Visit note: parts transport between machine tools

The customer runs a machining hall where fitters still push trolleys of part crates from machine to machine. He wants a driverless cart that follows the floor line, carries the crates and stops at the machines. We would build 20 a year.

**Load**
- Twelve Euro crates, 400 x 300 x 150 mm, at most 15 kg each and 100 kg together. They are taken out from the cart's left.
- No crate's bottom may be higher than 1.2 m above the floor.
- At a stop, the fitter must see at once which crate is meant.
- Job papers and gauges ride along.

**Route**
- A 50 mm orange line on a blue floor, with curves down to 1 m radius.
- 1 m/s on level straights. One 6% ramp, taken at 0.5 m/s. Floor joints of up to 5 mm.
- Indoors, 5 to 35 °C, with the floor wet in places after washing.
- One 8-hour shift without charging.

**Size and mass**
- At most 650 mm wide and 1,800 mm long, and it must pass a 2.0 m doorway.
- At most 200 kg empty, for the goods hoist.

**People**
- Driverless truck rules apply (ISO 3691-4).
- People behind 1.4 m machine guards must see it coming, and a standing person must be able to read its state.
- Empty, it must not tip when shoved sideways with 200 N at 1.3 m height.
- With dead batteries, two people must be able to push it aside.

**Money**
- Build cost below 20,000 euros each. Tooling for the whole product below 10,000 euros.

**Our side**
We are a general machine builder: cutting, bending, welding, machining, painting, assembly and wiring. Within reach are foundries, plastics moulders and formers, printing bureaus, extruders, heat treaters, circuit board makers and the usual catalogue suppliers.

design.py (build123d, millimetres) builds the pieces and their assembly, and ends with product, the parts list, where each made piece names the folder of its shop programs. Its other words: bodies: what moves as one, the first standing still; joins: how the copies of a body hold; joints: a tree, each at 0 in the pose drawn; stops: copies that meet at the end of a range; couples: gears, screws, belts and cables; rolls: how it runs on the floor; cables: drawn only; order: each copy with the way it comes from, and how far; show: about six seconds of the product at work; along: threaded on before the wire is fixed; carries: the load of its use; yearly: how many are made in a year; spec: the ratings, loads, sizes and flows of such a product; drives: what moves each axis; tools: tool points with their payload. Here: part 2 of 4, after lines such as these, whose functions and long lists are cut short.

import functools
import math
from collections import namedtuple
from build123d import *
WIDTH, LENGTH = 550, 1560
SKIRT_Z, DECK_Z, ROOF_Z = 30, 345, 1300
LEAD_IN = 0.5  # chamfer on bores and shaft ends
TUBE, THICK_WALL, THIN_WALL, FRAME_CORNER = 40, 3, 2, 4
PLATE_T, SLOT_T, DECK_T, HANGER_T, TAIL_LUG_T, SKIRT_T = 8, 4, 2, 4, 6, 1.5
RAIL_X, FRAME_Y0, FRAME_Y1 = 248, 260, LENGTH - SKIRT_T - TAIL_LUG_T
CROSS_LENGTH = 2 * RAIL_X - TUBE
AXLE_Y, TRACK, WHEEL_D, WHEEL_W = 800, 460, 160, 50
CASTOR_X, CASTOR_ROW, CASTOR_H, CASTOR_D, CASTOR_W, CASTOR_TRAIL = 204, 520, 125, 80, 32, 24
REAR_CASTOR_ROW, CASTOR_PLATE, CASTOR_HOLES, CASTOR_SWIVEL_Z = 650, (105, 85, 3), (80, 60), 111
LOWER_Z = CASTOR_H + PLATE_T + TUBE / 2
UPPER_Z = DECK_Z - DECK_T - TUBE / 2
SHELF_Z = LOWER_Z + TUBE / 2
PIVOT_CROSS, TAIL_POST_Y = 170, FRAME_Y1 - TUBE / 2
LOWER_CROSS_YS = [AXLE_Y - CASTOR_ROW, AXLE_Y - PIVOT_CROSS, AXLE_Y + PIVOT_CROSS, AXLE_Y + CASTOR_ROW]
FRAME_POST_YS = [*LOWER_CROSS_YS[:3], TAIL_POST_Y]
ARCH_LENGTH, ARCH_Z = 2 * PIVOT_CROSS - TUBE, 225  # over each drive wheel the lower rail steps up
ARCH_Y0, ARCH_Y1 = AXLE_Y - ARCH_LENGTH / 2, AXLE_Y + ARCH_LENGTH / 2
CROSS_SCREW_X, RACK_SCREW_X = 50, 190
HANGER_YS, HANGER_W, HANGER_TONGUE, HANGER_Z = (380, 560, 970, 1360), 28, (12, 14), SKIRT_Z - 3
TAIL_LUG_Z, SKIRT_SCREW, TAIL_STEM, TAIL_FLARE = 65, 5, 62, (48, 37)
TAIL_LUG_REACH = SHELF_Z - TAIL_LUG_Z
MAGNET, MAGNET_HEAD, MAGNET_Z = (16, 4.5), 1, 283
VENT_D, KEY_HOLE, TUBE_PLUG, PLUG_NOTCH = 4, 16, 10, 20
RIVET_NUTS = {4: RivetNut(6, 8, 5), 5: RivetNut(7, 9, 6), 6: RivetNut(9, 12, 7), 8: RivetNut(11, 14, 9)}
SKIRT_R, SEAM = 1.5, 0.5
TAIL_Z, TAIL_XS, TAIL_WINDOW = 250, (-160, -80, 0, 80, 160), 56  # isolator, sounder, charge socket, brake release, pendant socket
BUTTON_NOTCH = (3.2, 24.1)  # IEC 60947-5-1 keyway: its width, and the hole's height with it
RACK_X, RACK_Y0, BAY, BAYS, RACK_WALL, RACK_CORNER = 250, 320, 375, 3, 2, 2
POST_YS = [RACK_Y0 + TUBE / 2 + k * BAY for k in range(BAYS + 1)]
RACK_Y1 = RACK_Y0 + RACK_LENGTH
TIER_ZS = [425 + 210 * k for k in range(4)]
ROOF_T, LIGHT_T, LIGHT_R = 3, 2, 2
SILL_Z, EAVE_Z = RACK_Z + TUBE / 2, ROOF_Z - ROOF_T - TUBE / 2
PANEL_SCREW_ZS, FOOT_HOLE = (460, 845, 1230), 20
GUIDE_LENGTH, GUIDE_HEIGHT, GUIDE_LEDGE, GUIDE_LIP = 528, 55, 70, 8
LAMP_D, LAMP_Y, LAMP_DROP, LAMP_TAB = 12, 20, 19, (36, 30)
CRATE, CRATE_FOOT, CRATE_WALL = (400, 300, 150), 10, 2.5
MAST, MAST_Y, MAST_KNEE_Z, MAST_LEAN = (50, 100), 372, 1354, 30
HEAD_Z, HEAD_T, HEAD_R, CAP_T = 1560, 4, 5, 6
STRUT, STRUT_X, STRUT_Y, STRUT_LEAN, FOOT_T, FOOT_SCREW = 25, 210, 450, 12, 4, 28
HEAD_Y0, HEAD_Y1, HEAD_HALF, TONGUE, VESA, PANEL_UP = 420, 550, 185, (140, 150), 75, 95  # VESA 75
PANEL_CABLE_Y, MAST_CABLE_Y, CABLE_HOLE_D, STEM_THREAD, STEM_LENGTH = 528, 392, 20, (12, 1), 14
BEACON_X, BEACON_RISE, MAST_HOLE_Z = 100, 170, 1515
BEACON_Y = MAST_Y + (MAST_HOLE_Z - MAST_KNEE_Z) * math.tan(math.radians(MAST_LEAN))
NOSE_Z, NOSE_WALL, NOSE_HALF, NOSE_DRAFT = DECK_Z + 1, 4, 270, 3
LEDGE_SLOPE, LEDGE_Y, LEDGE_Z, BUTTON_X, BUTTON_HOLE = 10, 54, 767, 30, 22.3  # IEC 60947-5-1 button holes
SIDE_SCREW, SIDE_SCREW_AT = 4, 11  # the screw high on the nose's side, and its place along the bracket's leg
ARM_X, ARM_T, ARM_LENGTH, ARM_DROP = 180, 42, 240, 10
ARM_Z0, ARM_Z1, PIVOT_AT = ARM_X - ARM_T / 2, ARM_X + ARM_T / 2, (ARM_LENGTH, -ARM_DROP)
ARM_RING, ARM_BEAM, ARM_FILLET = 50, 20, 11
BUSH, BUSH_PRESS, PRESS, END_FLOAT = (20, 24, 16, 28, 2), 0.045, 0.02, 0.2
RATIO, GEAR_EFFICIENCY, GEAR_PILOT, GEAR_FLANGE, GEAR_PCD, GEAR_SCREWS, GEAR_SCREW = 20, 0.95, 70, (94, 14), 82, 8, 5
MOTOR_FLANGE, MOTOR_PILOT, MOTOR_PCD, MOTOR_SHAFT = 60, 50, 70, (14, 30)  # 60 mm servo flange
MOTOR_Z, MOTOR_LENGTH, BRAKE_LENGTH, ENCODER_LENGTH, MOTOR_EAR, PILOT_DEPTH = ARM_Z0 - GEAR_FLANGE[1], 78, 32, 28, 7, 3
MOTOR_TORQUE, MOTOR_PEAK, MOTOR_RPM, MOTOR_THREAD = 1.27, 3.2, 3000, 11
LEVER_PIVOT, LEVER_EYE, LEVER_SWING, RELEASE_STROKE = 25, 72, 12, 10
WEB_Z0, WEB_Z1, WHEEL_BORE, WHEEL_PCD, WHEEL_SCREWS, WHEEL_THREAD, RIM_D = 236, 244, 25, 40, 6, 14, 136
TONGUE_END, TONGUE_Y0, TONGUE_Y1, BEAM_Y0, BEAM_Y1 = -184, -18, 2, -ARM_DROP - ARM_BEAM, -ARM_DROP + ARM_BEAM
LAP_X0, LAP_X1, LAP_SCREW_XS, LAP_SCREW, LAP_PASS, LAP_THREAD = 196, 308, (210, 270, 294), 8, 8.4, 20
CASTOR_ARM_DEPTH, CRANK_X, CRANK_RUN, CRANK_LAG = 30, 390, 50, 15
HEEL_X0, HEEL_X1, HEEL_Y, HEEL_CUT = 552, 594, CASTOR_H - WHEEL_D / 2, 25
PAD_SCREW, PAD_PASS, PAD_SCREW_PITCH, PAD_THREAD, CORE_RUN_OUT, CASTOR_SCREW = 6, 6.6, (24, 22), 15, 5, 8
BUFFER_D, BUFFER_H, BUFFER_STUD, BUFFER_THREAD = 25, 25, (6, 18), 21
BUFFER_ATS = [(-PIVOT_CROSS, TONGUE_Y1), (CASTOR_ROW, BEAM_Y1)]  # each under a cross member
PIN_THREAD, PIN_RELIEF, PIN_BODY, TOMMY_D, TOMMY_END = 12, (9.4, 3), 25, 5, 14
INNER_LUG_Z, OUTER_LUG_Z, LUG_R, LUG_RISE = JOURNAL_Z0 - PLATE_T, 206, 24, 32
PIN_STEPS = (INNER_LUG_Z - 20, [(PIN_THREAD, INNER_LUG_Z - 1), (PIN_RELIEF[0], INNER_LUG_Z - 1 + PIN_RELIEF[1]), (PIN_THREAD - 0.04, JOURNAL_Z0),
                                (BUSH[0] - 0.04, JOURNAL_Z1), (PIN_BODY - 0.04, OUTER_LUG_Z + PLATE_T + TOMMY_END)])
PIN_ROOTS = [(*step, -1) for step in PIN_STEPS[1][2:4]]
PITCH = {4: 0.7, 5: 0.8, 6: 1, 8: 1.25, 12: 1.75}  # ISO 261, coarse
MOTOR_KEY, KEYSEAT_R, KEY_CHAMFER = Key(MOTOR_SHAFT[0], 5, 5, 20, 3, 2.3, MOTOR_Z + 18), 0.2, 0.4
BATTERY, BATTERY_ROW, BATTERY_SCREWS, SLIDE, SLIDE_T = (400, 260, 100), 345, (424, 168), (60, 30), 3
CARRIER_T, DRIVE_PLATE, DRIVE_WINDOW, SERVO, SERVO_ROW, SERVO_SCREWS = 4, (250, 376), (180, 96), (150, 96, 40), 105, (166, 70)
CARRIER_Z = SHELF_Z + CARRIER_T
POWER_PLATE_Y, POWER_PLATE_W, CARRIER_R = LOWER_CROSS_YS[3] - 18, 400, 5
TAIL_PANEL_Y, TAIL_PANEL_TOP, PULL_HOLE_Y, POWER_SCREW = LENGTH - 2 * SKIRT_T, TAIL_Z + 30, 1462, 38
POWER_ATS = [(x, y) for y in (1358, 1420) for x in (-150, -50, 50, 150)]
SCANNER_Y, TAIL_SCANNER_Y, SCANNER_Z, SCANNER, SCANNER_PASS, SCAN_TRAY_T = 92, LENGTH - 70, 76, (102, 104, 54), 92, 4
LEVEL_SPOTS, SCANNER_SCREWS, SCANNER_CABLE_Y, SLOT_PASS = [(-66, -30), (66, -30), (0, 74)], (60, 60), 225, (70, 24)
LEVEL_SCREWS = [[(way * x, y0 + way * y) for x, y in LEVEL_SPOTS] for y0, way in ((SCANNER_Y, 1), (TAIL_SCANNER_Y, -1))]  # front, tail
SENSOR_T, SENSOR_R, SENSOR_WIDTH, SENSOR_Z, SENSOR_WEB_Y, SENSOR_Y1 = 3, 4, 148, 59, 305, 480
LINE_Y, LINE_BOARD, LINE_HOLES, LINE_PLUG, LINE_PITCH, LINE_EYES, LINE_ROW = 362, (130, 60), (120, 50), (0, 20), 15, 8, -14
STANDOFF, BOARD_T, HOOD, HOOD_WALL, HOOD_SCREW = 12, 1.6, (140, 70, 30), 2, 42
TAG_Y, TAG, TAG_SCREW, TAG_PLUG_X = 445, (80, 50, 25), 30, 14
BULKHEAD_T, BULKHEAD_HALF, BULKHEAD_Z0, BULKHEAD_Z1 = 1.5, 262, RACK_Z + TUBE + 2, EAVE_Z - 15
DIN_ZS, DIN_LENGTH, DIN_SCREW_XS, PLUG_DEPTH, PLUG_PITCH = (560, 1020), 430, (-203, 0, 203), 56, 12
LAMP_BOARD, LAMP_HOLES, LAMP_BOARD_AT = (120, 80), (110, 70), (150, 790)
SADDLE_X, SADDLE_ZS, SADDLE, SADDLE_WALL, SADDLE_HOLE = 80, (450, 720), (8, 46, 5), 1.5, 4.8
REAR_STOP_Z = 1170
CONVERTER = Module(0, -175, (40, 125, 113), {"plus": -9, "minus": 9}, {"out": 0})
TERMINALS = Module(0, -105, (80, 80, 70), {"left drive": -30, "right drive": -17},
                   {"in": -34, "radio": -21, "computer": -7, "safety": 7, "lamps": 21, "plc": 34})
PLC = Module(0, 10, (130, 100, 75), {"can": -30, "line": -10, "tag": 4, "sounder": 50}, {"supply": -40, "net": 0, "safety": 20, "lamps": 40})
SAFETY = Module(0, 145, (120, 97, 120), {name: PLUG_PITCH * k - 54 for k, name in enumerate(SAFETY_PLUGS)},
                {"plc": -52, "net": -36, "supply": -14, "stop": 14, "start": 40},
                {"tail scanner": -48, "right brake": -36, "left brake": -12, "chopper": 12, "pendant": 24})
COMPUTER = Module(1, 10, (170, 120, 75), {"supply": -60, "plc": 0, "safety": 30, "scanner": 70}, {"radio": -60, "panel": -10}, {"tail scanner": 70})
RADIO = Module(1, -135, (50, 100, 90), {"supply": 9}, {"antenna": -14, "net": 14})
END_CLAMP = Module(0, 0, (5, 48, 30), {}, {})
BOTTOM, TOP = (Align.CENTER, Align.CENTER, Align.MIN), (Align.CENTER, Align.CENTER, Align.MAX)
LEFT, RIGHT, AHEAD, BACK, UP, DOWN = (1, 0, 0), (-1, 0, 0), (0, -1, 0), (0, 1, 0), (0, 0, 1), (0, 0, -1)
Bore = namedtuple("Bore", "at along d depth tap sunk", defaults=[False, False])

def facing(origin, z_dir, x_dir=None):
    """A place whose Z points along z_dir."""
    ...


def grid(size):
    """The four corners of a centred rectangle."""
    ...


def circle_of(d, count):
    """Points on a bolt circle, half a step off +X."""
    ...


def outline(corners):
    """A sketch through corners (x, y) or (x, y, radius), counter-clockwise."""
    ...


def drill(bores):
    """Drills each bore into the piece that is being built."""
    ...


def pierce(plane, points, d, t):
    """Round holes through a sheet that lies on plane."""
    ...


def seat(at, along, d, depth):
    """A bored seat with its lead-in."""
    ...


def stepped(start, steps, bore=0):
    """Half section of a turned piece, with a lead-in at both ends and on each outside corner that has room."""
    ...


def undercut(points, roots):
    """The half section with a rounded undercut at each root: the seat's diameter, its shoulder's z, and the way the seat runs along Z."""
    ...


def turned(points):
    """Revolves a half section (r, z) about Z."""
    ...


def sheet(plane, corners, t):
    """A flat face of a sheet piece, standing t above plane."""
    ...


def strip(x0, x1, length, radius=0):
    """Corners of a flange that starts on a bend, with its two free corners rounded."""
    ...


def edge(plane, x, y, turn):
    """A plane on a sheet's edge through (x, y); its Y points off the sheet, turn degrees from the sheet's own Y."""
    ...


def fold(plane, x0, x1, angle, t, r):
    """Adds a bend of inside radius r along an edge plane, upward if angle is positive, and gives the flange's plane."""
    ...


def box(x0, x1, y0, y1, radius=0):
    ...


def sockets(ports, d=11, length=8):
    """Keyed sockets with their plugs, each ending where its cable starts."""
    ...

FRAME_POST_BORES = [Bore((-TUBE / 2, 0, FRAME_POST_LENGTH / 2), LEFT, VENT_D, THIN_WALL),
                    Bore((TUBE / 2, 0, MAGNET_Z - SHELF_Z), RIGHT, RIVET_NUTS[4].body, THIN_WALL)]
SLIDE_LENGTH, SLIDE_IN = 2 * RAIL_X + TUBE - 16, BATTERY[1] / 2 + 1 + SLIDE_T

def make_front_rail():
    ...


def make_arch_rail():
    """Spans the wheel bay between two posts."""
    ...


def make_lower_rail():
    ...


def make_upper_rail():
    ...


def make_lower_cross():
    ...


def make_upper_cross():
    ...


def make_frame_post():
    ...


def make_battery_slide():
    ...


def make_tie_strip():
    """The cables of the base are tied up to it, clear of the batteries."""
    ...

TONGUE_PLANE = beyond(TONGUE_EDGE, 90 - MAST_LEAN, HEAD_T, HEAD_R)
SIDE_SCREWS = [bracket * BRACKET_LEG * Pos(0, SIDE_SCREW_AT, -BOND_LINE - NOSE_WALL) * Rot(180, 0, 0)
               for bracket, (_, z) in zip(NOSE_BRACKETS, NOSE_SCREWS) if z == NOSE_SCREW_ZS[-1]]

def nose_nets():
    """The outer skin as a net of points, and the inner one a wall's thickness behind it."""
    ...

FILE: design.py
def net_curves(points, span=9):
    """Tangent splines along one row of a net."""
    ends = [points[0], *((points[k - 1] + points[k]) / 2 for k in range(span, len(points), span)), points[-1]]
    runs = [[a, *(p for p in points[span * k:span * (k + 1)] if p not in (a, b)), b] for k, (a, b) in enumerate(zip(ends, ends[1:]))]
    return [Edge.make_bspline(run, [0] * 3 + list(range(len(run) - 2)) + [len(run) - 3] * 3, 3) for run in runs]


BULKHEAD_PLACE = facing((0, RACK_Y0, 0), AHEAD, LEFT)
LEDGE_UP = Vector(UP).rotate(Axis.X, LEDGE_SLOPE)
BUTTON_PLACES = [facing((x, LEDGE_Y, LEDGE_Z), LEDGE_UP, LEFT) for x in (-BUTTON_X, BUTTON_X)]
NOSE_BORES = [Bore(place.position + LEDGE_UP - Vector(0, 0, NOSE_Z), -LEDGE_UP, BUTTON_HOLE, NOSE_WALL + 3) for place in BUTTON_PLACES]
NOSE_BORES += [Bore((place * Pos(0, 0, 1)).position - Vector(0, 0, NOSE_Z), -place.z_axis.direction, SIDE_SCREW + 1, NOSE_WALL + 3)
               for place in SIDE_SCREWS]


def make_nose():
    """One formed sheet, with the channel, the button ledge and the emblem's recess in it."""
    rims = [Wire([Edge.make_line(inner[0], outer[0]), *net_curves(outer), Edge.make_line(outer[-1], inner[-1]), *net_curves(inner[::-1])])
            for outer, inner in zip(*nose_nets())]
    with BuildPart() as nose:
        add(Solid.make_loft(rims))
        with Locations((0, RACK_Y0 - SEAM, 0)):
            Box(2 * WIDTH, 2 * RACK_Y0, ROOF_Z, align=(Align.CENTER, Align.MAX, Align.MIN), mode=Mode.INTERSECT)
        drill(NOSE_BORES)
    return nose.part


# ================================================================ wheel drive
GEAR_HOLES, WHEEL_HOLES = circle_of(GEAR_PCD, GEAR_SCREWS), circle_of(WHEEL_PCD, WHEEL_SCREWS)
MOTOR_SCREWS = circle_of(MOTOR_PCD, 4)
PAD_SCREWS = [((HEEL_X0 + HEEL_X1) / 2 + x, HEEL_Y, z) for x, z in grid(PAD_SCREW_PITCH)]
LAP_SCREWS = [(x, BEAM_Y1, 0) for x in LAP_SCREW_XS]
Tapped = namedtuple("Tapped", "mouths d thread core")  # holes from above, with the depths of thread and core hole
ARM_TAPS = [Tapped(LAP_SCREWS, LAP_SCREW, LAP_THREAD, LAP_THREAD + CORE_RUN_OUT),
            Tapped([(*BUFFER_ATS[0], 0)], BUFFER_STUD[0], BUFFER_THREAD, TONGUE_Y1 - TONGUE_Y0)]
CASTOR_ARM_TAPS = [Tapped(PAD_SCREWS, PAD_SCREW, PAD_THREAD, PAD_THREAD + CORE_RUN_OUT),
                   Tapped([(*BUFFER_ATS[1], 0)], BUFFER_STUD[0], BUFFER_THREAD, CASTOR_ARM_DEPTH)]


def tap(holes):
    """Taps each set of holes into the piece that is being built."""
    for mouths, d, thread_depth, core_depth in holes:
        drill([Bore(at, AHEAD, size, depth) for at in mouths for size, depth in ((d, thread_depth), (d - PITCH[d], core_depth))])


def arm_outline():
    """A ring round the gearbox, a tongue forward for a buffer, and a beam aft over the pivot."""
    with BuildSketch() as shape:
        Circle(ARM_RING)
        add(outline(box(TONGUE_END, 0, TONGUE_Y0, TONGUE_Y1, 3)))
        add(outline(box(0, LAP_X1, BEAM_Y0, BEAM_Y1, 3)))
        fillet([corner for corner in shape.vertices() if abs(corner.center().length - ARM_RING) < 0.01], ARM_FILLET)
    return shape.sketch


def make_swing_arm():
    """Alike on both faces, so that one piece serves left and right. The gearbox's pilot lies in its 70 H7 bore."""
    with BuildPart() as arm:
        extrude(arm_outline(), ARM_T / 2, both=True)
        for at, d in (((0, 0), GEAR_PILOT), (PIVOT_AT, BUSH[1])):
            seat((*at, -ARM_T / 2), UP, d, ARM_T)
            seat((*at, ARM_T / 2), DOWN, d, ARM_T)
        pierce(Plane.XY.offset(-ARM_T / 2), GEAR_HOLES, GEAR_SCREW + 0.5, ARM_T)
        tap(ARM_TAPS)
    return arm.part


def castor_arm_outline():
    """Its heel is cut back where the castor swings."""
    low, high = BEAM_Y1 - CASTOR_ARM_DEPTH, BEAM_Y1 + CASTOR_ARM_DEPTH
    return outline([(LAP_X0, BEAM_Y1, 1), (CRANK_X, BEAM_Y1, ARM_BEAM), (CRANK_X + CRANK_RUN, low, ARM_BEAM), (HEEL_X1 - HEEL_CUT, low, ARM_BEAM),
                    (HEEL_X1, low + HEEL_CUT, ARM_BEAM), (HEEL_X1, HEEL_Y, 1), (HEEL_X0, HEEL_Y, 1), (HEEL_X0, BEAM_Y1, ARM_FILLET),
                    (CRANK_X + CRANK_LAG + CRANK_RUN, BEAM_Y1, ARM_BEAM), (CRANK_X + CRANK_LAG, high, ARM_BEAM), (LAP_X0, high, 3)])


def make_castor_arm():
    """As wide as the swing arm, with which it is clamped flush while its screws are tightened."""
    with BuildPart() as arm:
        extrude(castor_arm_outline(), ARM_T / 2, both=True)
        drill([Bore(at, BACK, LAP_PASS, CASTOR_ARM_DEPTH) for at in LAP_SCREWS])
        tap(CASTOR_ARM_TAPS)
    return arm.part


def make_arm_pad():
    """Lies on the castor arm's heel and reaches aft over the rear castor; it rises between the lower rails."""
    length, width, _ = CASTOR_PLATE
    with BuildPart() as pad:
        sheet(Plane.XY, box(-width / 2, width / 2, HEEL_X0 - REAR_CASTOR_ROW, length / 2, 8), PLATE_T)
        pierce(Plane.XY, grid(CASTOR_HOLES[::-1]), CASTOR_SCREW, PLATE_T)
        pierce(Plane.XY, [(z, x - REAR_CASTOR_ROW) for x, _, z in PAD_SCREWS], PAD_PASS, PLATE_T)
    return pad.part


PIN_BORES = [Bore((0, PIN_BODY / 2, OUTER_LUG_Z + PLATE_T + TOMMY_END / 2), AHEAD, TOMMY_D, PIN_BODY)]


def make_pivot_pin():
    """Goes in from outboard through both lugs and the arm. Its nut draws it against the inner lug, while a bar in the cross hole holds it.
    The turned length of its 20 f7 journal alone sets the end float, so the lugs' spacing as welded is in no fit."""
    with BuildPart() as pin:
        turned(undercut(stepped(*PIN_STEPS), PIN_ROOTS))
        drill(PIN_BORES)
    return pin.part


# ================================================================ carriers of the electrics, and the boards
SERVO_SPOTS = [(side * x, side * (SERVO_ROW + y)) for side in (1, -1) for x, y in grid(SERVO_SCREWS)]
POWER_SPOTS = [(x + dx, y) for x, y in POWER_ATS for dx in (-POWER_SCREW, POWER_SCREW)]


def make_drive_plate():
    """Spreads the heat of both servo drives; the motor cables rise through its window."""
    with BuildPart() as plate:
        with BuildSketch():
            RectangleRounded(*DRIVE_PLATE, 8)
            RectangleRounded(*DRIVE_WINDOW, 15, mode=Mode.SUBTRACT)
        extrude(amount=CARRIER_T)
        pierce(Plane.XY, grid((2 * CROSS_SCREW_X, 2 * PIVOT_CROSS)), 7, CARRIER_T)
        pierce(Plane.XY, SERVO_SPOTS, 4, CARRIER_T)
    return plate.part


POWER_PLATE_SCREWS = [(x, LOWER_CROSS_YS[3]) for x in (-CROSS_SCREW_X, CROSS_SCREW_X)]
POWER_LUG_SCREWS = [(side * (CROSS_LENGTH / 2 - TAIL_LUG_REACH), TAIL_POST_Y) for side in (1, -1)]
PULL_HOLE = (TAIL_XS[3], PULL_HOLE_Y)


def make_power_plate():
    """Its upright end carries the units of the tail, so that all of it is wired on the bench and stays in when the skirt comes off."""
    half, bend, floor = POWER_PLATE_W / 2, CARRIER_T + CARRIER_R, Plane((0, -POWER_PLATE_Y, 0))
    length = TAIL_PANEL_Y - bend - POWER_PLATE_Y
    with BuildPart() as plate:
        sheet(Plane.XY, [(-half, 0, 8), (half, 0, 8), (half, length), (-half, length)], CARRIER_T)
        panel = fold(edge(Plane.XY, 0, length, 0), -half, half, 90, CARRIER_T, CARRIER_R)
        sheet(panel, strip(-half, half, TAIL_PANEL_TOP - SHELF_Z - bend, 8), CARRIER_T)
        pierce(floor, POWER_PLATE_SCREWS, 7, CARRIER_T)
        pierce(floor, POWER_LUG_SCREWS, 6, CARRIER_T)
        pierce(floor, [(0, TAIL_SCANNER_Y)], SCANNER_PASS, CARRIER_T)
        pierce(floor, POWER_SPOTS, 4, CARRIER_T)
        pierce(floor, [PULL_HOLE], CABLE_HOLE_D, CARRIER_T)
        with BuildSketch(panel):
            with Locations(*[(x, TAIL_Z - SHELF_Z - bend) for x in TAIL_XS]):
                Circle(BUTTON_HOLE / 2)
                Rectangle(BUTTON_NOTCH[0], BUTTON_NOTCH[1] - BUTTON_HOLE / 2, align=(Align.CENTER, Align.MIN))
        extrude(amount=CARRIER_T, mode=Mode.SUBTRACT)
    return plate.part


def make_scanner_tray():
    """Hangs between nuts on three screws, which level the scan plane."""
    with BuildPart() as tray:
        sheet(Plane.XY, [(-80, -44, 8), (80, -44, 8), (80, -10, 8), (20, 88, 8), (-20, 88, 8), (-80, -10, 8)], SCAN_TRAY_T)
        pierce(Plane.XY, LEVEL_SPOTS, 6.6, SCAN_TRAY_T)
        pierce(Plane.XY, grid(SCANNER_SCREWS), 5.5, SCAN_TRAY_T)
    return tray.part


LINE_SCREWS = [(x, LINE_Y + y) for x, y in grid(LINE_HOLES)]
HOOD_SCREWS = [(0, LINE_Y - HOOD_SCREW), (0, LINE_Y + HOOD_SCREW)]
TAG_SCREWS = [(-TAG_SCREW, TAG_Y), (TAG_SCREW, TAG_Y)]


def make_sensor_bracket():
    """Aluminium, so that the tag reader sees no steel. Its floor's underside is z = 0."""
    half, bend = SENSOR_WIDTH / 2, SENSOR_T + SENSOR_R
    floor = Plane((0, -SENSOR_WEB_Y, 0))
    rise = LOWER_Z - TUBE / 2 - SENSOR_Z - 2 * bend
    with BuildPart() as bracket:
        sheet(Plane.XY, [(-half, bend), (half, bend), (half, SENSOR_Y1 - SENSOR_WEB_Y, 8), (-half, SENSOR_Y1 - SENSOR_WEB_Y, 8)], SENSOR_T)
        web = fold(edge(Plane.XY, 0, bend, 180), -half, half, 90, SENSOR_T, SENSOR_R)
        sheet(web, strip(-half, half, rise), SENSOR_T)
        top = fold(edge(web, 0, rise, 0), -half, half, -90, SENSOR_T, SENSOR_R)
        reach = SENSOR_WEB_Y - SENSOR_R - LOWER_CROSS_YS[0]
        sheet(top, strip(-half, half, reach + 14, 6), SENSOR_T)
        pierce(top, [(-CROSS_SCREW_X, reach), (CROSS_SCREW_X, reach)], 7, SENSOR_T)
        pierce(floor, LINE_SCREWS, 4.2, SENSOR_T)
        pierce(floor, HOOD_SCREWS + TAG_SCREWS, CLINCH[4][0], SENSOR_T)
        pierce(floor, [(LINE_PLUG[0], LINE_Y + LINE_PLUG[1])], CABLE_HOLE_D, SENSOR_T)
        pierce(floor, [(TAG_PLUG_X, TAG_Y)], 16, SENSOR_T)
    return bracket.part


def make_sensor_hood():
    """Shades the line sensor, which looks through the slit. Its rim is z = 0."""
    length, width, depth = HOOD
    with BuildPart() as hood:
        with BuildSketch():
            RectangleRounded(length, width, 4)
        extrude(amount=-depth)
        with BuildSketch():
            SlotOverall(2 * HOOD_SCREW + 12, 16, rotation=90)
        extrude(amount=-4)
        with BuildSketch():
            RectangleRounded(length - 2 * HOOD_WALL, width - 2 * HOOD_WALL, 2)
        extrude(amount=HOOD_WALL - depth, mode=Mode.SUBTRACT)
        with BuildSketch():
            with Locations((0, LINE_ROW)):
                SlotOverall(LINE_PITCH * LINE_EYES + 6, 22)
        extrude(amount=-depth, mode=Mode.SUBTRACT)
        with Locations((0, -HOOD_SCREW), (0, HOOD_SCREW)):
            Hole(4.5 / 2)
    return hood.part


def bare_board(size, holes):
    with BuildPart() as board:
        with BuildSketch():
            Rectangle(*size)
            with GridLocations(*holes, 2, 2):
                Circle(3.2 / 2, mode=Mode.SUBTRACT)
        extrude(amount=BOARD_T)
    return board.part


def make_line_board():
    return bare_board(LINE_BOARD, LINE_HOLES)


def make_lamp_board():
    return bare_board(LAMP_BOARD, LAMP_HOLES)


# ================================================================ standard parts
CAP_HEADS = {3: (5.5, 2.5), 4: (7, 3), 5: (8.5, 4), 6: (10, 5), 8: (13, 6)}  # ISO 4762: head, key
BUTTON_HEADS = {3: (5.7, 1.65, 2), 4: (7.6, 2.2, 2.5), 5: (9.5, 2.75, 3), 6: (10.5, 3.3, 4)}  # ISO 7380: head, height, key
HEXAGONS = {6: (10, 4, 5.2)}  # ISO 4017 and 4032: across flats, head, nut
CLINCH = {4: (5.4, 7.9, 2), 5: (6.4, 8.7, 2)}  # shank, body, height


def hexagon(flats, z0, z1, mode=Mode.ADD):
    with BuildSketch(Plane.XY.offset(z0)) as sketch:
        RegularPolygon(flats / 2, 6, major_radius=False)
    extrude(sketch.sketch, z1 - z0, mode=mode)


def shank(d, length):
    return [(0, -length), (d / 2 - 0.5, -length), (d / 2, 0.5 - length), (d / 2, 0)]


@functools.cache
def make_cap_screw(d, length):
    head, key = CAP_HEADS[d]
    with BuildPart() as screw:
        turned([*shank(d, length), (head / 2, 0), (head / 2, 0.9 * d), (0.45 * head, d), (0, d)])
        hexagon(key, 0.45 * d, d, Mode.SUBTRACT)
    return screw.part


@functools.cache
def make_button_screw(d, length):
    head, height, key = BUTTON_HEADS[d]
    with BuildPart() as screw:
        turned([*shank(d, length), (head / 2, 0), (head / 2, 0.3 * height), (0.38 * head, 0.7 * height), (0.22 * head, height), (0, height)])
        hexagon(key, 0.4 * height, height, Mode.SUBTRACT)
    return screw.part


def make_hex_bolt(d, length):
    with BuildPart() as bolt:
        turned([*shank(d, length), (0, 0)])
        hexagon(HEXAGONS[d][0], 0, HEXAGONS[d][1])
    return bolt.part


@functools.cache
def make_nut(d, flats, height, collar=0):
    with BuildPart() as nut:
        hexagon(flats, 0, height)
        if collar:
            with Locations((0, 0, height)):
                Cone(0.47 * flats, 0.4 * flats, collar, align=BOTTOM)
        Hole(d / 2)
    return nut.part


@functools.cache
def make_ring(bore, outside, height):
    with BuildPart() as ring:
        Cylinder(outside / 2, height, align=BOTTOM)
        Hole(bore / 2)
    return ring.part


@functools.cache
def make_flanged_sleeve(bore, outside, length, flange, thickness):
    """Bushes and clinch nuts: the flange stands on z = 0 and the sleeve hangs below it."""
    with BuildPart() as sleeve:
        Cylinder(flange / 2, thickness, align=BOTTOM)
        Cylinder(outside / 2, length, align=TOP)
        Hole(bore / 2)
    return sleeve.part


def make_clinch_nut(d):
    return make_flanged_sleeve(d, CLINCH[d][0], 0.9, *CLINCH[d][1:])


def make_rivet_nut(d, head=0):
    """Flush, or with a flat head so high. The fold that setting raises behind the wall is left out"""
    body, length, threaded = RIVET_NUTS[d]
    top = [(body / 2, 0), (body / 2 + 1.5, 0), (body / 2 + 1.5, head)] if head else [(body / 2, -LEAD_IN), (body / 2 + LEAD_IN, 0)]
    with BuildPart() as nut:
        turned([(d / 2, -length), (body / 2, -length), *top, (d / 2 + 0.2, head), (d / 2 + 0.2, threaded - length), (d / 2, threaded - length)])
    return nut.part


def make_pot_magnet():
    with BuildPart() as magnet:
        turned([*shank(4, 10), (MAGNET[0] / 2, 0), (MAGNET[0] / 2, MAGNET[1]), (0, MAGNET[1])])
    return magnet.part


def make_arm_buffer():
    with BuildPart() as buffer:
        turned([*shank(*BUFFER_STUD), (BUFFER_D / 2, 0), (BUFFER_D / 2, BUFFER_H), (0, BUFFER_H)])
    return buffer.part


def make_cable_saddle():
    """A loop on a split post, whose barbs catch behind the bulkhead."""
    width, height, depth = SADDLE
    rim, barb = SADDLE_HOLE / 2, 0.4
    with BuildPart() as saddle:
        turned([(0, 0), (0, -6), (rim - 2 * barb, -6), (rim + barb, -BULKHEAD_T - 0.5), (rim + barb, -BULKHEAD_T), (rim - 0.1, -BULKHEAD_T),
                (rim - 0.1, 0)])
        Box(3 * barb, 2 * SADDLE_HOLE, 6, align=TOP, mode=Mode.SUBTRACT)
        with BuildSketch(Plane.XZ):
            with Locations((0, height / 2 + SADDLE_WALL)):
                RectangleRounded(width + 2 * SADDLE_WALL, height + 2 * SADDLE_WALL, 1)
                RectangleRounded(width, height, 1, mode=Mode.SUBTRACT)
        extrude(amount=depth / 2, both=True)
    return saddle.part


def make_tube_plug(wall, hole=0):
    """Flush in the end of a square tube, which lies below z = 0; its ribs grip the bore."""
    bore = TUBE - 2 * wall
    with BuildPart() as plug:
        with BuildSketch():
            RectangleRounded(bore, bore, 2)
        extrude(amount=-TUBE_PLUG)
        if hole:
            Hole(hole / 2)
        else:
            with Locations((0, 0, -2)):
                Box(bore - 6, bore - 6, TUBE_PLUG, align=TOP, mode=Mode.SUBTRACT)
    return plug.part


def make_hole_plug():
    """Its barb catches under the tube's wall."""
    rim, barb = FOOT_HOLE / 2, 0.4
    with BuildPart() as plug:
        turned([(0, 0), (rim - 1.2, 0), (rim - 1.2, -6), (rim - barb, -6), (rim + barb, -RACK_WALL - 0.5), (rim + barb, -RACK_WALL),
                (rim - 0.1, -RACK_WALL), (rim - 0.1, 0), (rim + 1.5, 0), (rim + 1, 1), (0, 1)])
    return plug.part


def key_place(key):
    return facing((key.shaft / 2 - key.sunk, 0, key.z), LEFT, UP)


def keyseat(key):
    """P9: the key sits tight in the shaft."""
    with BuildPart(mode=Mode.PRIVATE) as slot:
        with BuildSketch():
            SlotOverall(key.length, key.width - PRESS)
        extrude(amount=key.height)
        fillet(slot.edges().group_by(Axis.Z)[0], KEYSEAT_R)
    add(key_place(key) * slot.part, mode=Mode.SUBTRACT)


def make_key(key):
    with BuildPart() as part:
        with BuildSketch():
            SlotOverall(key.length, key.width)
        extrude(amount=key.height)
        chamfer(part.edges().filter_by(Plane.XY), KEY_CHAMFER)
    return part.part


def make_grommet(length, width, t):
    """A rubber grommet for a round or oblong hole in a sheet that lies from z = 0 to t."""
    with BuildPart() as grommet:
        for more, z0, z1, mode in ((3, -1, 0, Mode.ADD), (0, 0, t, Mode.ADD), (3, t, t + 1, Mode.ADD), (-4, -1, t + 1, Mode.SUBTRACT)):
            with BuildSketch(Plane.XY.offset(z0)):
                if length > width:
                    SlotOverall(length + more, width + more)
                else:
                    Circle((width + more) / 2)
            extrude(amount=z1 - z0, mode=mode)
    return grommet.part


# ================================================================ bought units
MOTOR_BACK = MOTOR_Z - MOTOR_LENGTH
BRAKE_BACK = MOTOR_BACK - BRAKE_LENGTH
LEVER_Z, ANCHOR_Z, HUB_Z, SUN_Z = BRAKE_BACK + 7, MOTOR_BACK + 8, MOTOR_Z + PILOT_DEPTH + 3, MOTOR_Z + MOTOR_SHAFT[1] + 10
MOTOR_PORTS = {"power": ((-56, 0, MOTOR_BACK + 14), RIGHT), "brake": ((-36, 0, MOTOR_BACK - 15), RIGHT),
               "encoder": ((-35, 0, BRAKE_BACK - 6), RIGHT), "speed": ((-35, 0, BRAKE_BACK - 18), RIGHT)}


def make_gearbox_housing():
    """Its nose holds both planetary stages and the wheel's bearings, and lies in the arm and the wheel."""
    with BuildPart() as housing:
        turned(stepped(MOTOR_Z, [(GEAR_FLANGE[0], ARM_Z0), (GEAR_PILOT - 0.03, WEB_Z0 - 4)]))
        seat((0, 0, MOTOR_Z), UP, MOTOR_PILOT, PILOT_DEPTH + 0.5)
        drill([Bore((0, 0, MOTOR_Z), UP, 20, HUB_Z - MOTOR_Z), Bore((0, 0, HUB_Z - 0.1), UP, 26.06, WEB_Z0 - HUB_Z),
               Bore((0, 0, SUN_Z + 0.1), UP, 54.06, WEB_Z0 - SUN_Z), Bore((0, 0, SUN_Z + 0.1), UP, 60.2, 20.2)])
        drill([Bore((*at, MOTOR_Z), UP, 5, MOTOR_THREAD) for at in MOTOR_SCREWS])
        pierce(Plane.XY.offset(MOTOR_Z), GEAR_HOLES, GEAR_SCREW, GEAR_FLANGE[1])
    return housing.part


def make_gearbox_input():
    """The sun's hub, keyed for the motor's shaft."""
    key, depth = MOTOR_KEY, MOTOR_SHAFT[1] - 4
    with BuildPart() as hub:
        turned(stepped(HUB_Z, [(26, SUN_Z)]))
        seat((0, 0, HUB_Z), UP, key.shaft, depth)
        extrude(Plane.XY.offset(HUB_Z) * outline(box(0, key.shaft / 2 + key.hub, -key.width / 2, key.width / 2)), depth, mode=Mode.SUBTRACT)
    return hub.part


def make_gearbox_output():
    """The planet carrier, with the flange and the spigot that take the wheel."""
    with BuildPart() as carrier:
        turned(stepped(SUN_Z + 0.2, [(60, SUN_Z + 20.2), (54, WEB_Z0), (WHEEL_BORE - 0.03, WEB_Z1 - 2)]))
        drill([Bore((*at, WEB_Z0), DOWN, 6, WHEEL_THREAD) for at in WHEEL_HOLES])
    return carrier.part


def make_motor_stator():
    with BuildPart() as stator:
        with BuildSketch(Plane.XY.offset(MOTOR_BACK)):
            RectangleRounded(MOTOR_FLANGE, MOTOR_FLANGE, 3)
            with GridLocations(MOTOR_FLANGE - 4, MOTOR_FLANGE - 4, 2, 2):
                RectangleRounded(18, 18, 4, mode=Mode.SUBTRACT)
        extrude(amount=MOTOR_LENGTH - MOTOR_EAR)
        with BuildSketch(Plane.XY.offset(MOTOR_Z)):
            RectangleRounded(MOTOR_FLANGE, MOTOR_FLANGE, 3)
            with Locations(*MOTOR_SCREWS):
                Circle(5.5 / 2, mode=Mode.SUBTRACT)
        extrude(amount=-MOTOR_EAR)
        with Locations((0, 0, MOTOR_Z)):
            Cylinder(MOTOR_PILOT / 2 - 0.01, PILOT_DEPTH, align=BOTTOM)
        with Locations((-MOTOR_FLANGE / 2, 0, MOTOR_PORTS["power"][0][2])):
            Box(18, 28, 22, align=(Align.MAX, Align.CENTER, Align.CENTER))
        sockets({"power": MOTOR_PORTS["power"]}, 14)
        drill([Bore((0, 0, MOTOR_BACK), UP, 17.06, MOTOR_LENGTH + PILOT_DEPTH), Bore((0, 0, MOTOR_BACK + 14), UP, 31, MOTOR_LENGTH - 28)])
    return stator.part


def make_motor_rotor():
    with BuildPart() as rotor:
        turned(stepped(BRAKE_BACK - 20, [(8, BRAKE_BACK + 14), (40, BRAKE_BACK + 20), (17, MOTOR_BACK + 14.2), (30, MOTOR_Z - 14.2),
                                         (17, MOTOR_Z + PILOT_DEPTH + 2), (MOTOR_SHAFT[0] - 0.02, MOTOR_Z + MOTOR_SHAFT[1])]))
        keyseat(MOTOR_KEY)
    return rotor.part


def make_motor_brake():
    """With the slot and the pin of its release lever, and the anchor for the pull cable's sheath."""
    with BuildPart() as brake:
        turned(stepped(BRAKE_BACK, [(58, MOTOR_BACK)]))
        extrude(Plane.XY.offset(MOTOR_BACK) * outline(box(20, LEVER_EYE + 7, -7, 7, 4)), -6)
        with Locations((LEVER_EYE, 0, MOTOR_BACK)):
            Cylinder(4.5, ANCHOR_Z - MOTOR_BACK, align=BOTTOM)
        sockets({"brake": MOTOR_PORTS["brake"]}, 9)
        drill([Bore((0, 0, BRAKE_BACK), UP, 18, BRAKE_LENGTH), Bore((0, 0, BRAKE_BACK + 13.7), UP, 42, 6.6),
               Bore((LEVER_EYE, 0, ANCHOR_Z), DOWN, 5.5, 14)])
        with Locations((LEVER_PIVOT + 2, 0, LEVER_Z)):
            Box(14, 8.2, 9, mode=Mode.SUBTRACT)
        with Locations(facing((LEVER_PIVOT, 0, LEVER_Z), BACK)):
            Cylinder(1.5, 9)
    return brake.part

def make_brake_lever():
    with BuildPart() as lever:
        extrude(Plane.XY.offset(LEVER_Z) * outline(box(LEVER_PIVOT - 3.5, LEVER_EYE + 6, -4, 4)), 2.5, both=True)
        drill([Bore((LEVER_PIVOT, -4, LEVER_Z), BACK, 3.06, 8)])
    return lever.part


def make_motor_encoder():
    with BuildPart() as encoder:
        turned(stepped(BRAKE_BACK - ENCODER_LENGTH, [(48, BRAKE_BACK - ENCODER_LENGTH + 4), (56, BRAKE_BACK)]))
        sockets({name: MOTOR_PORTS[name] for name in ("encoder", "speed")}, 10)
        drill([Bore((0, 0, BRAKE_BACK), DOWN, 8.2, 22)])
    return encoder.part


def make_wheel_rim():
    z0, z1, rim, well = (TRACK - WHEEL_W) / 2, (TRACK + WHEEL_W) / 2, RIM_D / 2, RIM_D / 2 - 7
    with BuildPart() as wheel:
        turned([(0, WEB_Z0), (well, WEB_Z0, 3), (well, z0), (rim, z0), (rim, z1), (well, z1), (well, WEB_Z1, 3), (0, WEB_Z1)])
        seat((0, 0, WEB_Z0), UP, WHEEL_BORE, WEB_Z1 - WEB_Z0)
        pierce(Plane.XY.offset(WEB_Z0), WHEEL_HOLES, 6.6, WEB_Z1 - WEB_Z0)
    return wheel.part


def make_wheel_tread():
    with BuildPart() as tread:
        turned([(RIM_D / 2, (TRACK - WHEEL_W) / 2), (WHEEL_D / 2, (TRACK - WHEEL_W) / 2, 4), (WHEEL_D / 2, (TRACK + WHEEL_W) / 2, 4),
                (RIM_D / 2, (TRACK + WHEEL_W) / 2)])
    return tread.part


def make_castor_plate():
    """Top plate and swivel race; the floor is z = 0."""
    with BuildPart() as plate:
        with BuildSketch(Plane.XY.offset(CASTOR_H)):
            RectangleRounded(*CASTOR_PLATE[:2], 8)
            with GridLocations(*CASTOR_HOLES, 2, 2):
                Circle(9 / 2, mode=Mode.SUBTRACT)
        extrude(amount=-CASTOR_PLATE[2])
        turned([(0, 104), (16, 104), (16, 107.9), (10, 107.9), (10, 114.1), (33, 114.1), (33, CASTOR_H - CASTOR_PLATE[2]),
                (0, CASTOR_H - CASTOR_PLATE[2])])
    return plate.part


def make_castor_fork():
    inside, axle = CASTOR_W / 2 + 2.5, (CASTOR_TRAIL, CASTOR_D / 2)
    with BuildPart() as fork:
        with Locations((0, 0, 108)):
            Cylinder(35, 6, align=BOTTOM)
        leg = outline([(-26, 110), (axle[0] - 13, axle[1] - 12, 8), (axle[0] + 15, axle[1] - 12, 8), (axle[0] + 11, 86, 10), (26, 110)])
        for x in (inside, -inside - 3):
            extrude(Plane.YZ.offset(x) * leg, 3)
        with Locations(facing((0, *axle), LEFT)):
            Cylinder(6, 2 * inside + 8)
        with Locations(*[facing((side * (inside - 1.2), *axle), LEFT) for side in (1, -1)]):
            Cylinder(9, 2.4)
        drill([Bore((0, 0, 108), UP, 20.1, 6)])
    return fork.part


def make_castor_wheel():
    half, rim = CASTOR_W / 2, CASTOR_D / 2
    with BuildPart() as wheel:
        turned([(6.04, -half), (17, -half), (19, -6), (rim - 14, -6), (rim - 12, -half), (rim, -half, 6), (rim, half, 6), (rim - 12, half),
                (rim - 14, 6), (19, 6), (17, half), (6.04, half)])
    return wheel.part


BATTERY_PORTS = {name: ((x, BATTERY[1] / 2 + 12, z), BACK) for name, x,
                 z in (("plus", 120, 80), ("minus", -120, 80), ("can in", -20, 60), ("can out", 40, 60))}


def make_battery():
    with BuildPart() as battery:
        Box(*BATTERY, align=BOTTOM)
        fillet(battery.edges().group_by(Axis.Z)[-1], 4)
        with BuildSketch():
            Rectangle(BATTERY_SCREWS[0] + 24, BATTERY[1] - 4)
            with GridLocations(*BATTERY_SCREWS, 2, 2):
                Circle(7 / 2, mode=Mode.SUBTRACT)
        extrude(amount=3)
        sockets(BATTERY_PORTS, 16, 12)
    return battery.part


SERVO_PORTS = {name: ((x, -SERVO[1] / 2 - 8, 28), AHEAD) for name, x in (("encoder", 29), ("power", 66))}
SERVO_PORTS |= {name: ((x, y, SERVO[2] + 8), UP) for name, x, y in (
    ("plus", -60, 30), ("minus", 60, 30), ("logic", -60, -25), ("can in", -15, 0), ("can out", 15, -25), ("sto", 15, 25))}


def make_servo_drive():
    with BuildPart() as drive:
        Box(*SERVO, align=BOTTOM)
        with BuildSketch():
            Rectangle(SERVO_SCREWS[0] + 14, SERVO[1])
            with GridLocations(*SERVO_SCREWS, 2, 2):
                Circle(4.5 / 2, mode=Mode.SUBTRACT)
        extrude(amount=4)
        sockets(SERVO_PORTS, 13)
    return drive.part


FUSE_PORTS = {name: ((x, y, 38), UP) for name, x, y in (("in", -20, 0), ("out", 20, 8), ("charge", 20, -8))}
BRANCH_PORTS = {name: ((x, y, 38), UP) for name, x, y in (
    ("charge in", 20, -8), ("charge out", -20, -8), ("control in", 20, 8), ("control out", -20, 8))}
MINUS_PORTS = {name: ((x, y, 38), UP) for name, x, y in (
    ("battery", -20, -8), ("right", 0, -8), ("left", 20, -8), ("converter", -20, 8), ("charge", 0, 8), ("chopper", 20, 8))}
DRIVE_FUSE_PORTS = {name: ((x, y, 38), UP) for name, x, y in (("left", -20, -8), ("right", 0, -8), ("chopper", 20, -8), ("in", 20, 8))}
DIODE_PORTS = {name: ((x, 0, 38), UP) for name, x in (("out", -20), ("in", 20))}
CHOPPER_PORTS = {name: ((x, y, 38), UP) for name, x, y in (("plus", -20, 0), ("cut-out", 0, -8), ("minus", 20, 0))}
CONTACTOR_PORTS = {"in": ((-14, 0, 64), UP), "out": ((14, 0, 64), UP), "coil": ((0, -19, 64), UP), "tap": ((0, 19, 64), UP)}


def screw_foot():
    with BuildSketch() as foot:
        SlotOverall(2 * POWER_SCREW + 14, 22)
        with GridLocations(2 * POWER_SCREW, 0, 2, 1):
            Circle(4.5 / 2, mode=Mode.SUBTRACT)
    extrude(foot.sketch, 4)


def make_stud_block(ports):
    with BuildPart() as block:
        screw_foot()
        Box(60, 34, 30, align=BOTTOM)
        sockets(ports, 13)
    return block.part


def make_brake_chopper():
    """Its resistor lies with a thermal cut-out in a ribbed case, which gives its heat to the plate."""
    with BuildPart() as chopper:
        screw_foot()
        Box(60, 44, 30, align=BOTTOM)
        with Locations(*[(0, side * 22, z) for side in (1, -1) for z in (9, 16, 23)]):
            Box(60, 10, 3, mode=Mode.SUBTRACT)
        sockets(CHOPPER_PORTS, 13)
    return chopper.part


def make_contactor():
    with BuildPart() as contactor:
        screw_foot()
        turned(stepped(0, [(56, 56)]))
        sockets(CONTACTOR_PORTS, 13)
    return contactor.part


SCANNER_PORTS = {name: ((x, SCANNER[1] / 2 + 8, 24), BACK) for name, x in (("safety", 22), ("net", -22))}


def make_scanner_body():
    with BuildPart() as scanner:
        Box(*SCANNER, align=BOTTOM)
        fillet(scanner.edges().filter_by(Axis.Z).group_by(Axis.Y)[0], 30)
        sockets(SCANNER_PORTS)
        drill([Bore((*p, 0), UP, 5, 10) for p in grid(SCANNER_SCREWS)])
    return scanner.part


def make_scanner_window():
    with BuildPart() as window:
        turned([(0, SCANNER[2]), (34, SCANNER[2]), (34, 64), (42, 102), (42, 114, 4), (0, 114)])
    return window.part


TAG_PORTS = {"out": ((TAG_PLUG_X, 0, 10), UP)}


def make_tag_reader():
    with BuildPart() as reader:
        with BuildSketch():
            RectangleRounded(*TAG[:2], 6)
            with GridLocations(2 * TAG_SCREW, 0, 2, 1):
                Circle(4.5 / 2, mode=Mode.SUBTRACT)
        extrude(amount=-TAG[2])
        sockets(TAG_PORTS, 12, 10)
    return reader.part


def make_din_rail():
    """EN 60715 top-hat rail, 35 x 7.5."""
    with BuildPart() as rail:
        with BuildSketch(Plane.YZ):
            Polygon((0, 0), (13.5, 0), (13.5, 6.5), (17.5, 6.5), (17.5, 7.5), (12.5, 7.5), (12.5, 1), (0, 1), align=None)
            mirror(about=Plane.YZ)
        extrude(amount=DIN_LENGTH / 2, both=True)
        pierce(Plane.XY, [(x, 0) for x in DIN_SCREW_XS], 6.2, 1)
    return rail.part


def module_ports(module):
    reach = module.size[1] / 2 + 8
    rows = ((module.below, -1, PLUG_DEPTH), (module.above, 1, PLUG_DEPTH), (module.second, -1, PLUG_DEPTH + PLUG_PITCH))
    return {name: ((x, way * reach, depth), (0, way, 0)) for row, way, depth in rows for name, x in row.items()}


def make_module(module):
    """A control unit with a clip for the 35 mm rail."""
    width, height, depth = module.size
    with BuildPart() as unit:
        with Locations((0, 0, 4)):
            Box(width, height, depth, align=BOTTOM)
        chamfer(unit.edges().filter_by(Axis.X).group_by(Axis.Z)[-1], 5)
        with BuildSketch(Plane.YZ):
            Polygon((0, 4), (18, 4), (16.9, 6), (16.9, 6.5), (17.55, 6.5), (17.55, 7.5), (0, 7.5), align=None)
            mirror(about=Plane.YZ)
        extrude(amount=width, both=True, mode=Mode.SUBTRACT)
        sockets(module_ports(module))
    return unit.part


BARREL, BARREL_LENGTH, TAIL_BARREL, GASKET_T, GASKET_FITTED = 22, 36, 44, 1, 0.8


def panel_unit(head, length=BARREL_LENGTH):
    """A unit for a 22.3 hole: an M22 barrel below z = 0, and a head with the half section given."""
    turned([(0, -length), (BARREL / 2, -length), (BARREL / 2, 0), *head])


def make_stop_body():
    with BuildPart() as body:
        panel_unit([(15, 0), (15, 16), (13, 22), (8.1, 22), (8.1, 6), (0, 6)])
    return body.part


def make_stop_mushroom():
    with BuildPart() as mushroom:
        turned([(0, 11), (8, 11), (8, 27), (20, 29), (23, 33), (23, 41, 5), (0, 44)])
    return mushroom.part


def make_start_body():
    with BuildPart() as body:
        panel_unit([(15, 0), (15, 6), (13.5, 9), (11.1, 9), (11.1, 2), (0, 2)])
    return body.part


def make_start_lens():
    with BuildPart() as lens:
        turned([(0, 4), (11, 4), (11, 12, 2), (0, 13)])
    return lens.part


def barrel_rib():
    """Lies in the notch of the tail panel, so that the unit can't turn."""
    Box(BUTTON_NOTCH[0] - 0.4, BUTTON_NOTCH[1] - BUTTON_HOLE / 2 - 0.3, CARRIER_T - 1, align=(Align.CENTER, Align.MAX, Align.MAX))


def make_isolator():
    with BuildPart() as isolator:
        panel_unit([(24, 0), (24, 5), (14, 8), (6, 8), (6, 4), (8, 4), (8, 2), (0, 2)], TAIL_BARREL)
        barrel_rib()
    return isolator.part


def make_isolator_key():
    with BuildPart() as key:
        turned([(0, 2.05), (7.9, 2.05), (7.9, 3.95), (5.95, 3.95), (5.95, 10), (0, 10)])
        with BuildSketch(Plane.XY.offset(9)):
            SlotOverall(40, 12, rotation=90)
        extrude(amount=11)
    return key.part


def make_charge_socket():
    """Its two poles lie sunk in holes that no finger enters; the plug bridges the two small pilot contacts."""
    with BuildPart() as socket:
        panel_unit([(17, 0), (17, 10), (13, 10), (13, 2), (10, 2), (10, 9), (0, 9)], TAIL_BARREL)
        barrel_rib()
        drill([Bore((x, 0, 9), DOWN, 4, 20) for x in (-5, 5)] + [Bore((0, y, 9), DOWN, 2, 12) for y in (-6, 6)])
    return socket.part


def make_pendant_socket():
    """An M12 socket, for the hand pendant with its enabling switch."""
    with BuildPart() as socket:
        panel_unit([(15, 0), (15, 5), (8, 8), (6, 8), (6, -2), (4, -2), (4, 6), (0, 6)], TAIL_BARREL)
        barrel_rib()
    return socket.part


def make_sounder():
    with BuildPart() as sounder:
        panel_unit([(15, 0), (15, 9, 2), (3, 9), (3, 6), (0, 6)], TAIL_BARREL)
    return sounder.part


def make_release_body():
    with BuildPart() as body:
        panel_unit([(15, 0), (15, 4), (9, 8), (0, 8)], TAIL_BARREL)
        Hole(8.1 / 2)
        barrel_rib()
    return body.part


def make_release_handle():
    """Pulled and twisted, it holds both brakes open."""
    with BuildPart() as handle:
        turned([(0, -TAIL_BARREL), (4, -TAIL_BARREL), (4, 8), (7, 8), (7, 18), (0, 18)])
        with BuildSketch(Plane.XY.offset(18)):
            SlotOverall(48, 14)
        extrude(amount=8)
    return handle.part


LAMP_LENGTH, PLUG_LENGTH = 22, 8


def make_cell_lamp():
    with BuildPart() as lamp:
        turned([(0, -LAMP_LENGTH), (LAMP_D / 2, -LAMP_LENGTH), (LAMP_D / 2, 0), (10, 0), (10, 3), (8.5, 3), (8.5, 12, 6), (0, 12)])
        sockets({"in and out": ((0, 0, -LAMP_LENGTH - PLUG_LENGTH), DOWN)}, 10)
    return lamp.part


STEM = [(0, -STEM_LENGTH), (STEM_THREAD[0] / 2, -STEM_LENGTH), (STEM_THREAD[0] / 2, 0)]
STEM_PORTS = {"in": ((0, 0, -STEM_LENGTH - PLUG_LENGTH), DOWN)}


def make_beacon():
    with BuildPart() as beacon:
        foot = BEACON_RISE
        turned([*STEM, (18, 0), (18, 6), (8, 6), (8, foot), (25, foot), (25, foot + 16), (23, foot + 16), (22, foot + 66, 14), (0, foot + 66)])
        sockets(STEM_PORTS, 10)
    return beacon.part


def make_antenna():
    with BuildPart() as antenna:
        turned([*STEM, (18, 0), (18, 6), (10, 16), (8, 80, 6), (0, 80)])
        sockets(STEM_PORTS, 10)
    return antenna.part


PANEL, BEZEL = (210, 150, 36), 30
PANEL_PORTS = {"in": ((0, -PANEL[1] / 2 - 8, 20), AHEAD)}


def make_touch_panel():
    with BuildPart() as panel:
        with BuildSketch():
            RectangleRounded(*PANEL[:2], 8)
        extrude(amount=PANEL[2])
        with Locations((0, 0, PANEL[2])):
            Box(PANEL[0] - BEZEL, PANEL[1] - BEZEL, 1.5, align=TOP, mode=Mode.SUBTRACT)
        sockets(PANEL_PORTS, 13)
        drill([Bore((*p, 0), UP, 4, 10) for p in grid((VESA, VESA))])
    return panel.part


def make_touch_glass():
    with BuildPart() as glass:
        with Locations((0, 0, PANEL[2] - 1.5)):
            Box(PANEL[0] - BEZEL - 3, PANEL[1] - BEZEL - 3, 1.2, align=BOTTOM)
    return glass.part


@functools.cache
def make_crate():
    """A 400 x 300 Euro crate: stacking foot, ribbed walls, grips and a label pocket at each end."""
    length, width, height = CRATE
    inner = (length - 26, width - 26)
    with BuildPart() as crate:
        with BuildSketch():
            RectangleRounded(*inner, 8)
        extrude(amount=height)
        for z, band in ((CRATE_FOOT, 5), (62, 3), (106, 3), (height - 8, 8)):
            with BuildSketch(Plane.XY.offset(z)):
                RectangleRounded(length, width, 12)
            extrude(amount=band)
        with BuildSketch(Plane.XY.offset(CRATE_FOOT)):
            with Locations(*[(0, side * y) for side in (1, -1) for y in (66, 98, 130)]):
                Rectangle(length - 2, 3)
            with GridLocations(60, 0, 7, 1):
                Rectangle(3, width - 2)
        extrude(amount=height - CRATE_FOOT)
        with Locations((0, 0, 64)):
            Box(length - 12, 129, 44, align=BOTTOM)
        with BuildSketch(Plane.XY.offset(3)):
            RectangleRounded(inner[0] - 2 * CRATE_WALL, inner[1] - 2 * CRATE_WALL, 6)
        extrude(amount=height, mode=Mode.SUBTRACT)
        with BuildSketch(Plane.YZ):
            with Locations((0, 125)):
                SlotOverall(105, 24)
        extrude(amount=length, both=True, mode=Mode.SUBTRACT)
    return crate.part


# ================================================================ places
SIDES, TURNS = (1, -1), (0, 180)  # left, then right
FLIP = Rot(180, 0, 0)
AXLE_PLACE = facing((0, AXLE_Y, WHEEL_D / 2), LEFT, BACK)
DRIVES = [AXLE_PLACE * Rot(turn, 0, 0) for turn in TURNS]
PIVOTS = [AXLE_PLACE * Pos(*PIVOT_AT) * Rot(turn, 0, 0) for turn in TURNS]
ARMS = [AXLE_PLACE * Pos(0, 0, side * ARM_X) for side in SIDES]
CASTORS = [Pos(side * x, AXLE_Y + row, 0) for x, row in ((CASTOR_X, -CASTOR_ROW), (ARM_X, REAR_CASTOR_ROW)) for side in SIDES]
CASTOR_PLATES = [castor * Rot(0, 0, turn) for castor, turn in zip(CASTORS, (0, 0, 90, 90))]
BATTERIES = [Pos(0, AXLE_Y, SHELF_Z + SLIDE_T) * Rot(0, 0, turn) * Pos(0, -BATTERY_ROW, 0) for turn in TURNS]
SERVOS = [Pos(0, AXLE_Y, CARRIER_Z) * Rot(0, 0, turn) * Pos(0, SERVO_ROW, 0) for turn in TURNS]
UPPER_RAILS = [Pos(side * RAIL_X, FRAME_Y0, UPPER_Z) for side in SIDES]
LOWER_CROSSES = [Pos(0, y, LOWER_Z) * Rot(180 * (k == 0), 0, 0) for k, y in enumerate(LOWER_CROSS_YS)]
UPPER_CROSSES = [Pos(0, y, UPPER_Z) for y in POST_YS]
FRAME_POSTS = [Pos(side * RAIL_X, y, SHELF_Z) * Rot(0, 0, turn) for side, turn in zip(SIDES, TURNS) for y in FRAME_POST_YS]
MAGNETS = [post * facing(FRAME_POST_BORES[1].at, LEFT) for post in FRAME_POSTS]
SLIDES = [battery * Rot(0, 0, turn) * Pos(0, -SLIDE_IN, -SLIDE_T) for battery in BATTERIES for turn in TURNS]
HANGERS = [Pos(side * RAIL_X, y, HANGER_Z) * Rot(0, 0, turn) * facing((0, HANGER_T / 2, 0), AHEAD, LEFT)
           for side, turn in zip(SIDES, TURNS) for y in HANGER_YS]
TAIL_LUGS = [facing((side * RAIL_X, LENGTH - SKIRT_T, TAIL_LUG_Z), AHEAD, LEFT) for side in SIDES]
POWER_LUGS = [Pos(*at, SHELF_Z - TAIL_LUG_T) * Rot(0, 0, -side * 90) for side, at in zip(SIDES, POWER_LUG_SCREWS)]
END_POSTS = [Pos(side * RACK_X, y, SILL_Z + TUBE / 2) * Rot(0, 0, turn) for side in SIDES for y, turn in zip(POST_YS[::BAYS], TURNS)]
FRONT_TIE_PLACE = Pos(0, POST_YS[0], EAVE_Z)
MAST_ARM_PLACE = Pos(0, MAST_Y, MAST_KNEE_Z) * Rot(-MAST_LEAN, 0, 0)
MODULES = {"Converter-1": CONVERTER, "Fuse terminals-1": TERMINALS, "PLC-1": PLC, "Safety controller-1": SAFETY, "Computer-1": COMPUTER,
           "Radio-1": RADIO}
END_CLAMPS = [END_CLAMP._replace(rail=unit.rail, x=unit.x + side * (unit.size[0] + END_CLAMP.size[0]) / 2)
              for unit in MODULES.values() for side in SIDES]
SCANNERS = [Pos(0, y, SCANNER_Z) * Rot(0, 0, turn) for y, turn in zip((SCANNER_Y, TAIL_SCANNER_Y), TURNS)]
TAG_PLACE = Pos(0, TAG_Y, SENSOR_Z)
LINE_BOARD_Z = SENSOR_Z + SENSOR_T - STANDOFF
FUSE_PLACE, MINUS_PLACE, DRIVE_FUSE_PLACE, CHOPPER_PLACE, BRANCH_PLACE, DIODE_PLACE, *CONTACTORS = (Pos(*at, CARRIER_Z) for at in POWER_ATS)
TAIL_PLACES = [facing((x, TAIL_PANEL_Y, TAIL_Z), BACK, LEFT) for x in TAIL_XS]
ISOLATOR_PLACE, SOUNDER_PLACE, SOCKET_PLACE, RELEASE_PLACE, PENDANT_PLACE = TAIL_PLACES
REAR_STOP_PLACE = facing((0, RACK_Y1 + LIGHT_T, REAR_STOP_Z), BACK, LEFT)
STOP_PLACES, START_PLACE = [BUTTON_PLACES[0] * Pos(0, 0, GASKET_FITTED), REAR_STOP_PLACE], BUTTON_PLACES[1] * Pos(0, 0, GASKET_FITTED)
CELLS = [(bay, tier) for bay in range(BAYS) for tier in range(len(TIER_ZS))]
# A lamp sits under the near end of each guide: at a cell's front post (end 0) and at its rear one (end 1).
LAMP_SPOTS = [(bay, tier, end) for end in (0, 1) for bay, tier in CELLS]
LAMPS = [facing((GUIDE_LENGTH / 2, POST_YS[bay + end] + SIDES[end] * (TUBE / 2 + LAMP_Y), TIER_ZS[tier] - LAMP_DROP), LEFT, (BACK, AHEAD)[end])
         for bay, tier, end in LAMP_SPOTS]
CRATE_SHIFT = GUIDE_LENGTH / 2 - CRATE[0] / 2 + 8
YELLOW_CELLS, BLUE_CELLS, BLUE_SHIFT = [(0, 3), (1, 2), (2, 3)], [(1, 3)], 35
GREY_CELLS = [(0, 0), (1, 0), (1, 1), (2, 0), (2, 1)]  # they stand back, against the far lips
HEAD_PLACE = Pos(0, STRUT_Y, HEAD_Z)
PANEL_PLACE = HEAD_PLACE * TONGUE_PLANE.location * Pos(0, PANEL_UP, HEAD_T)
BEACON_PLACE, ANTENNA_PLACE = (Pos(side * BEACON_X, BEACON_Y, HEAD_Z + HEAD_T) for side in SIDES)
LAMP_BOARD_PLACE = BULKHEAD_PLACE * Pos(*LAMP_BOARD_AT, STANDOFF)


def in_drives(*places):
    return [drive * place for drive in DRIVES for place in places]


def on_pivots(*places):
    return [pivot * place for pivot in PIVOTS for place in places]


def lug_places(z):
    return [AXLE_PLACE * Pos(*PIVOT_AT, side * (z + PLATE_T / 2) - PLATE_T / 2) for side in SIDES]


def on_arms(points, lift=0):
    """A place so far above each point of each arm, with Z upward."""
    return [arm * facing(at, BACK) * Pos(0, 0, lift) for arm in ARMS for at in points]


def on_rail(module):
    return BULKHEAD_PLACE * Pos(module.x, DIN_ZS[module.rail], BULKHEAD_T)


def in_cell(bay, tier, shift):
    return Pos(shift, POST_YS[bay] + BAY / 2, TIER_ZS[tier])


def at_each(places, part):
    return [place * part for place in places]


def mouths(places, bores):
    """A place at the mouth of each bore of each copy, with Z pointing out of it."""
    return [place * facing(bore.at, -Vector(bore.along)) for place in places for bore in bores]


def rail_ends(z, front=FRAME_Y0, rear=FRAME_Y1):
    return [facing((side * RAIL_X, y, z), way) for y, way in ((front, AHEAD), (rear, BACK)) for side in SIDES]


def from_above(points, z):
    return [Pos(x, y, z) for x, y in points]


def from_below(points, z):
    return [Pos(x, y, z) * FLIP for x, y in points]


if __name__ == "__main__":
    rack_screws = [(side * RACK_SCREW_X, y) for y in POST_YS for side in SIDES]
    level_screws = LEVEL_SCREWS[0] + LEVEL_SCREWS[1]
    crate = make_crate()
    assembly = Compound(children=[
        *at_each([Pos(side * RAIL_X, ARCH_Y1, LOWER_Z) for side in SIDES], make_lower_rail()),  # Lower rail
        *at_each([Pos(side * RAIL_X, AXLE_Y, ARCH_Z) for side in SIDES], make_arch_rail()),  # Arch rail
        *at_each([Pos(side * RAIL_X, FRAME_Y0, LOWER_Z) for side in SIDES], make_front_rail()),  # Front rail
        *at_each(UPPER_RAILS, make_upper_rail()),  # Upper rail
        *at_each(LOWER_CROSSES, make_lower_cross()),  # Lower cross
        *at_each(UPPER_CROSSES, make_upper_cross()),  # Upper cross
        *at_each(FRAME_POSTS, make_frame_post()),  # Frame post
        *at_each(SLIDES, make_battery_slide()),  # Battery slide
        *at_each([cross * Pos(0, TUBE / 2, FRAME_CORNER + 1 - TUBE / 2) for cross in UPPER_CROSSES[:3]], make_tie_strip()),  # Tie strip
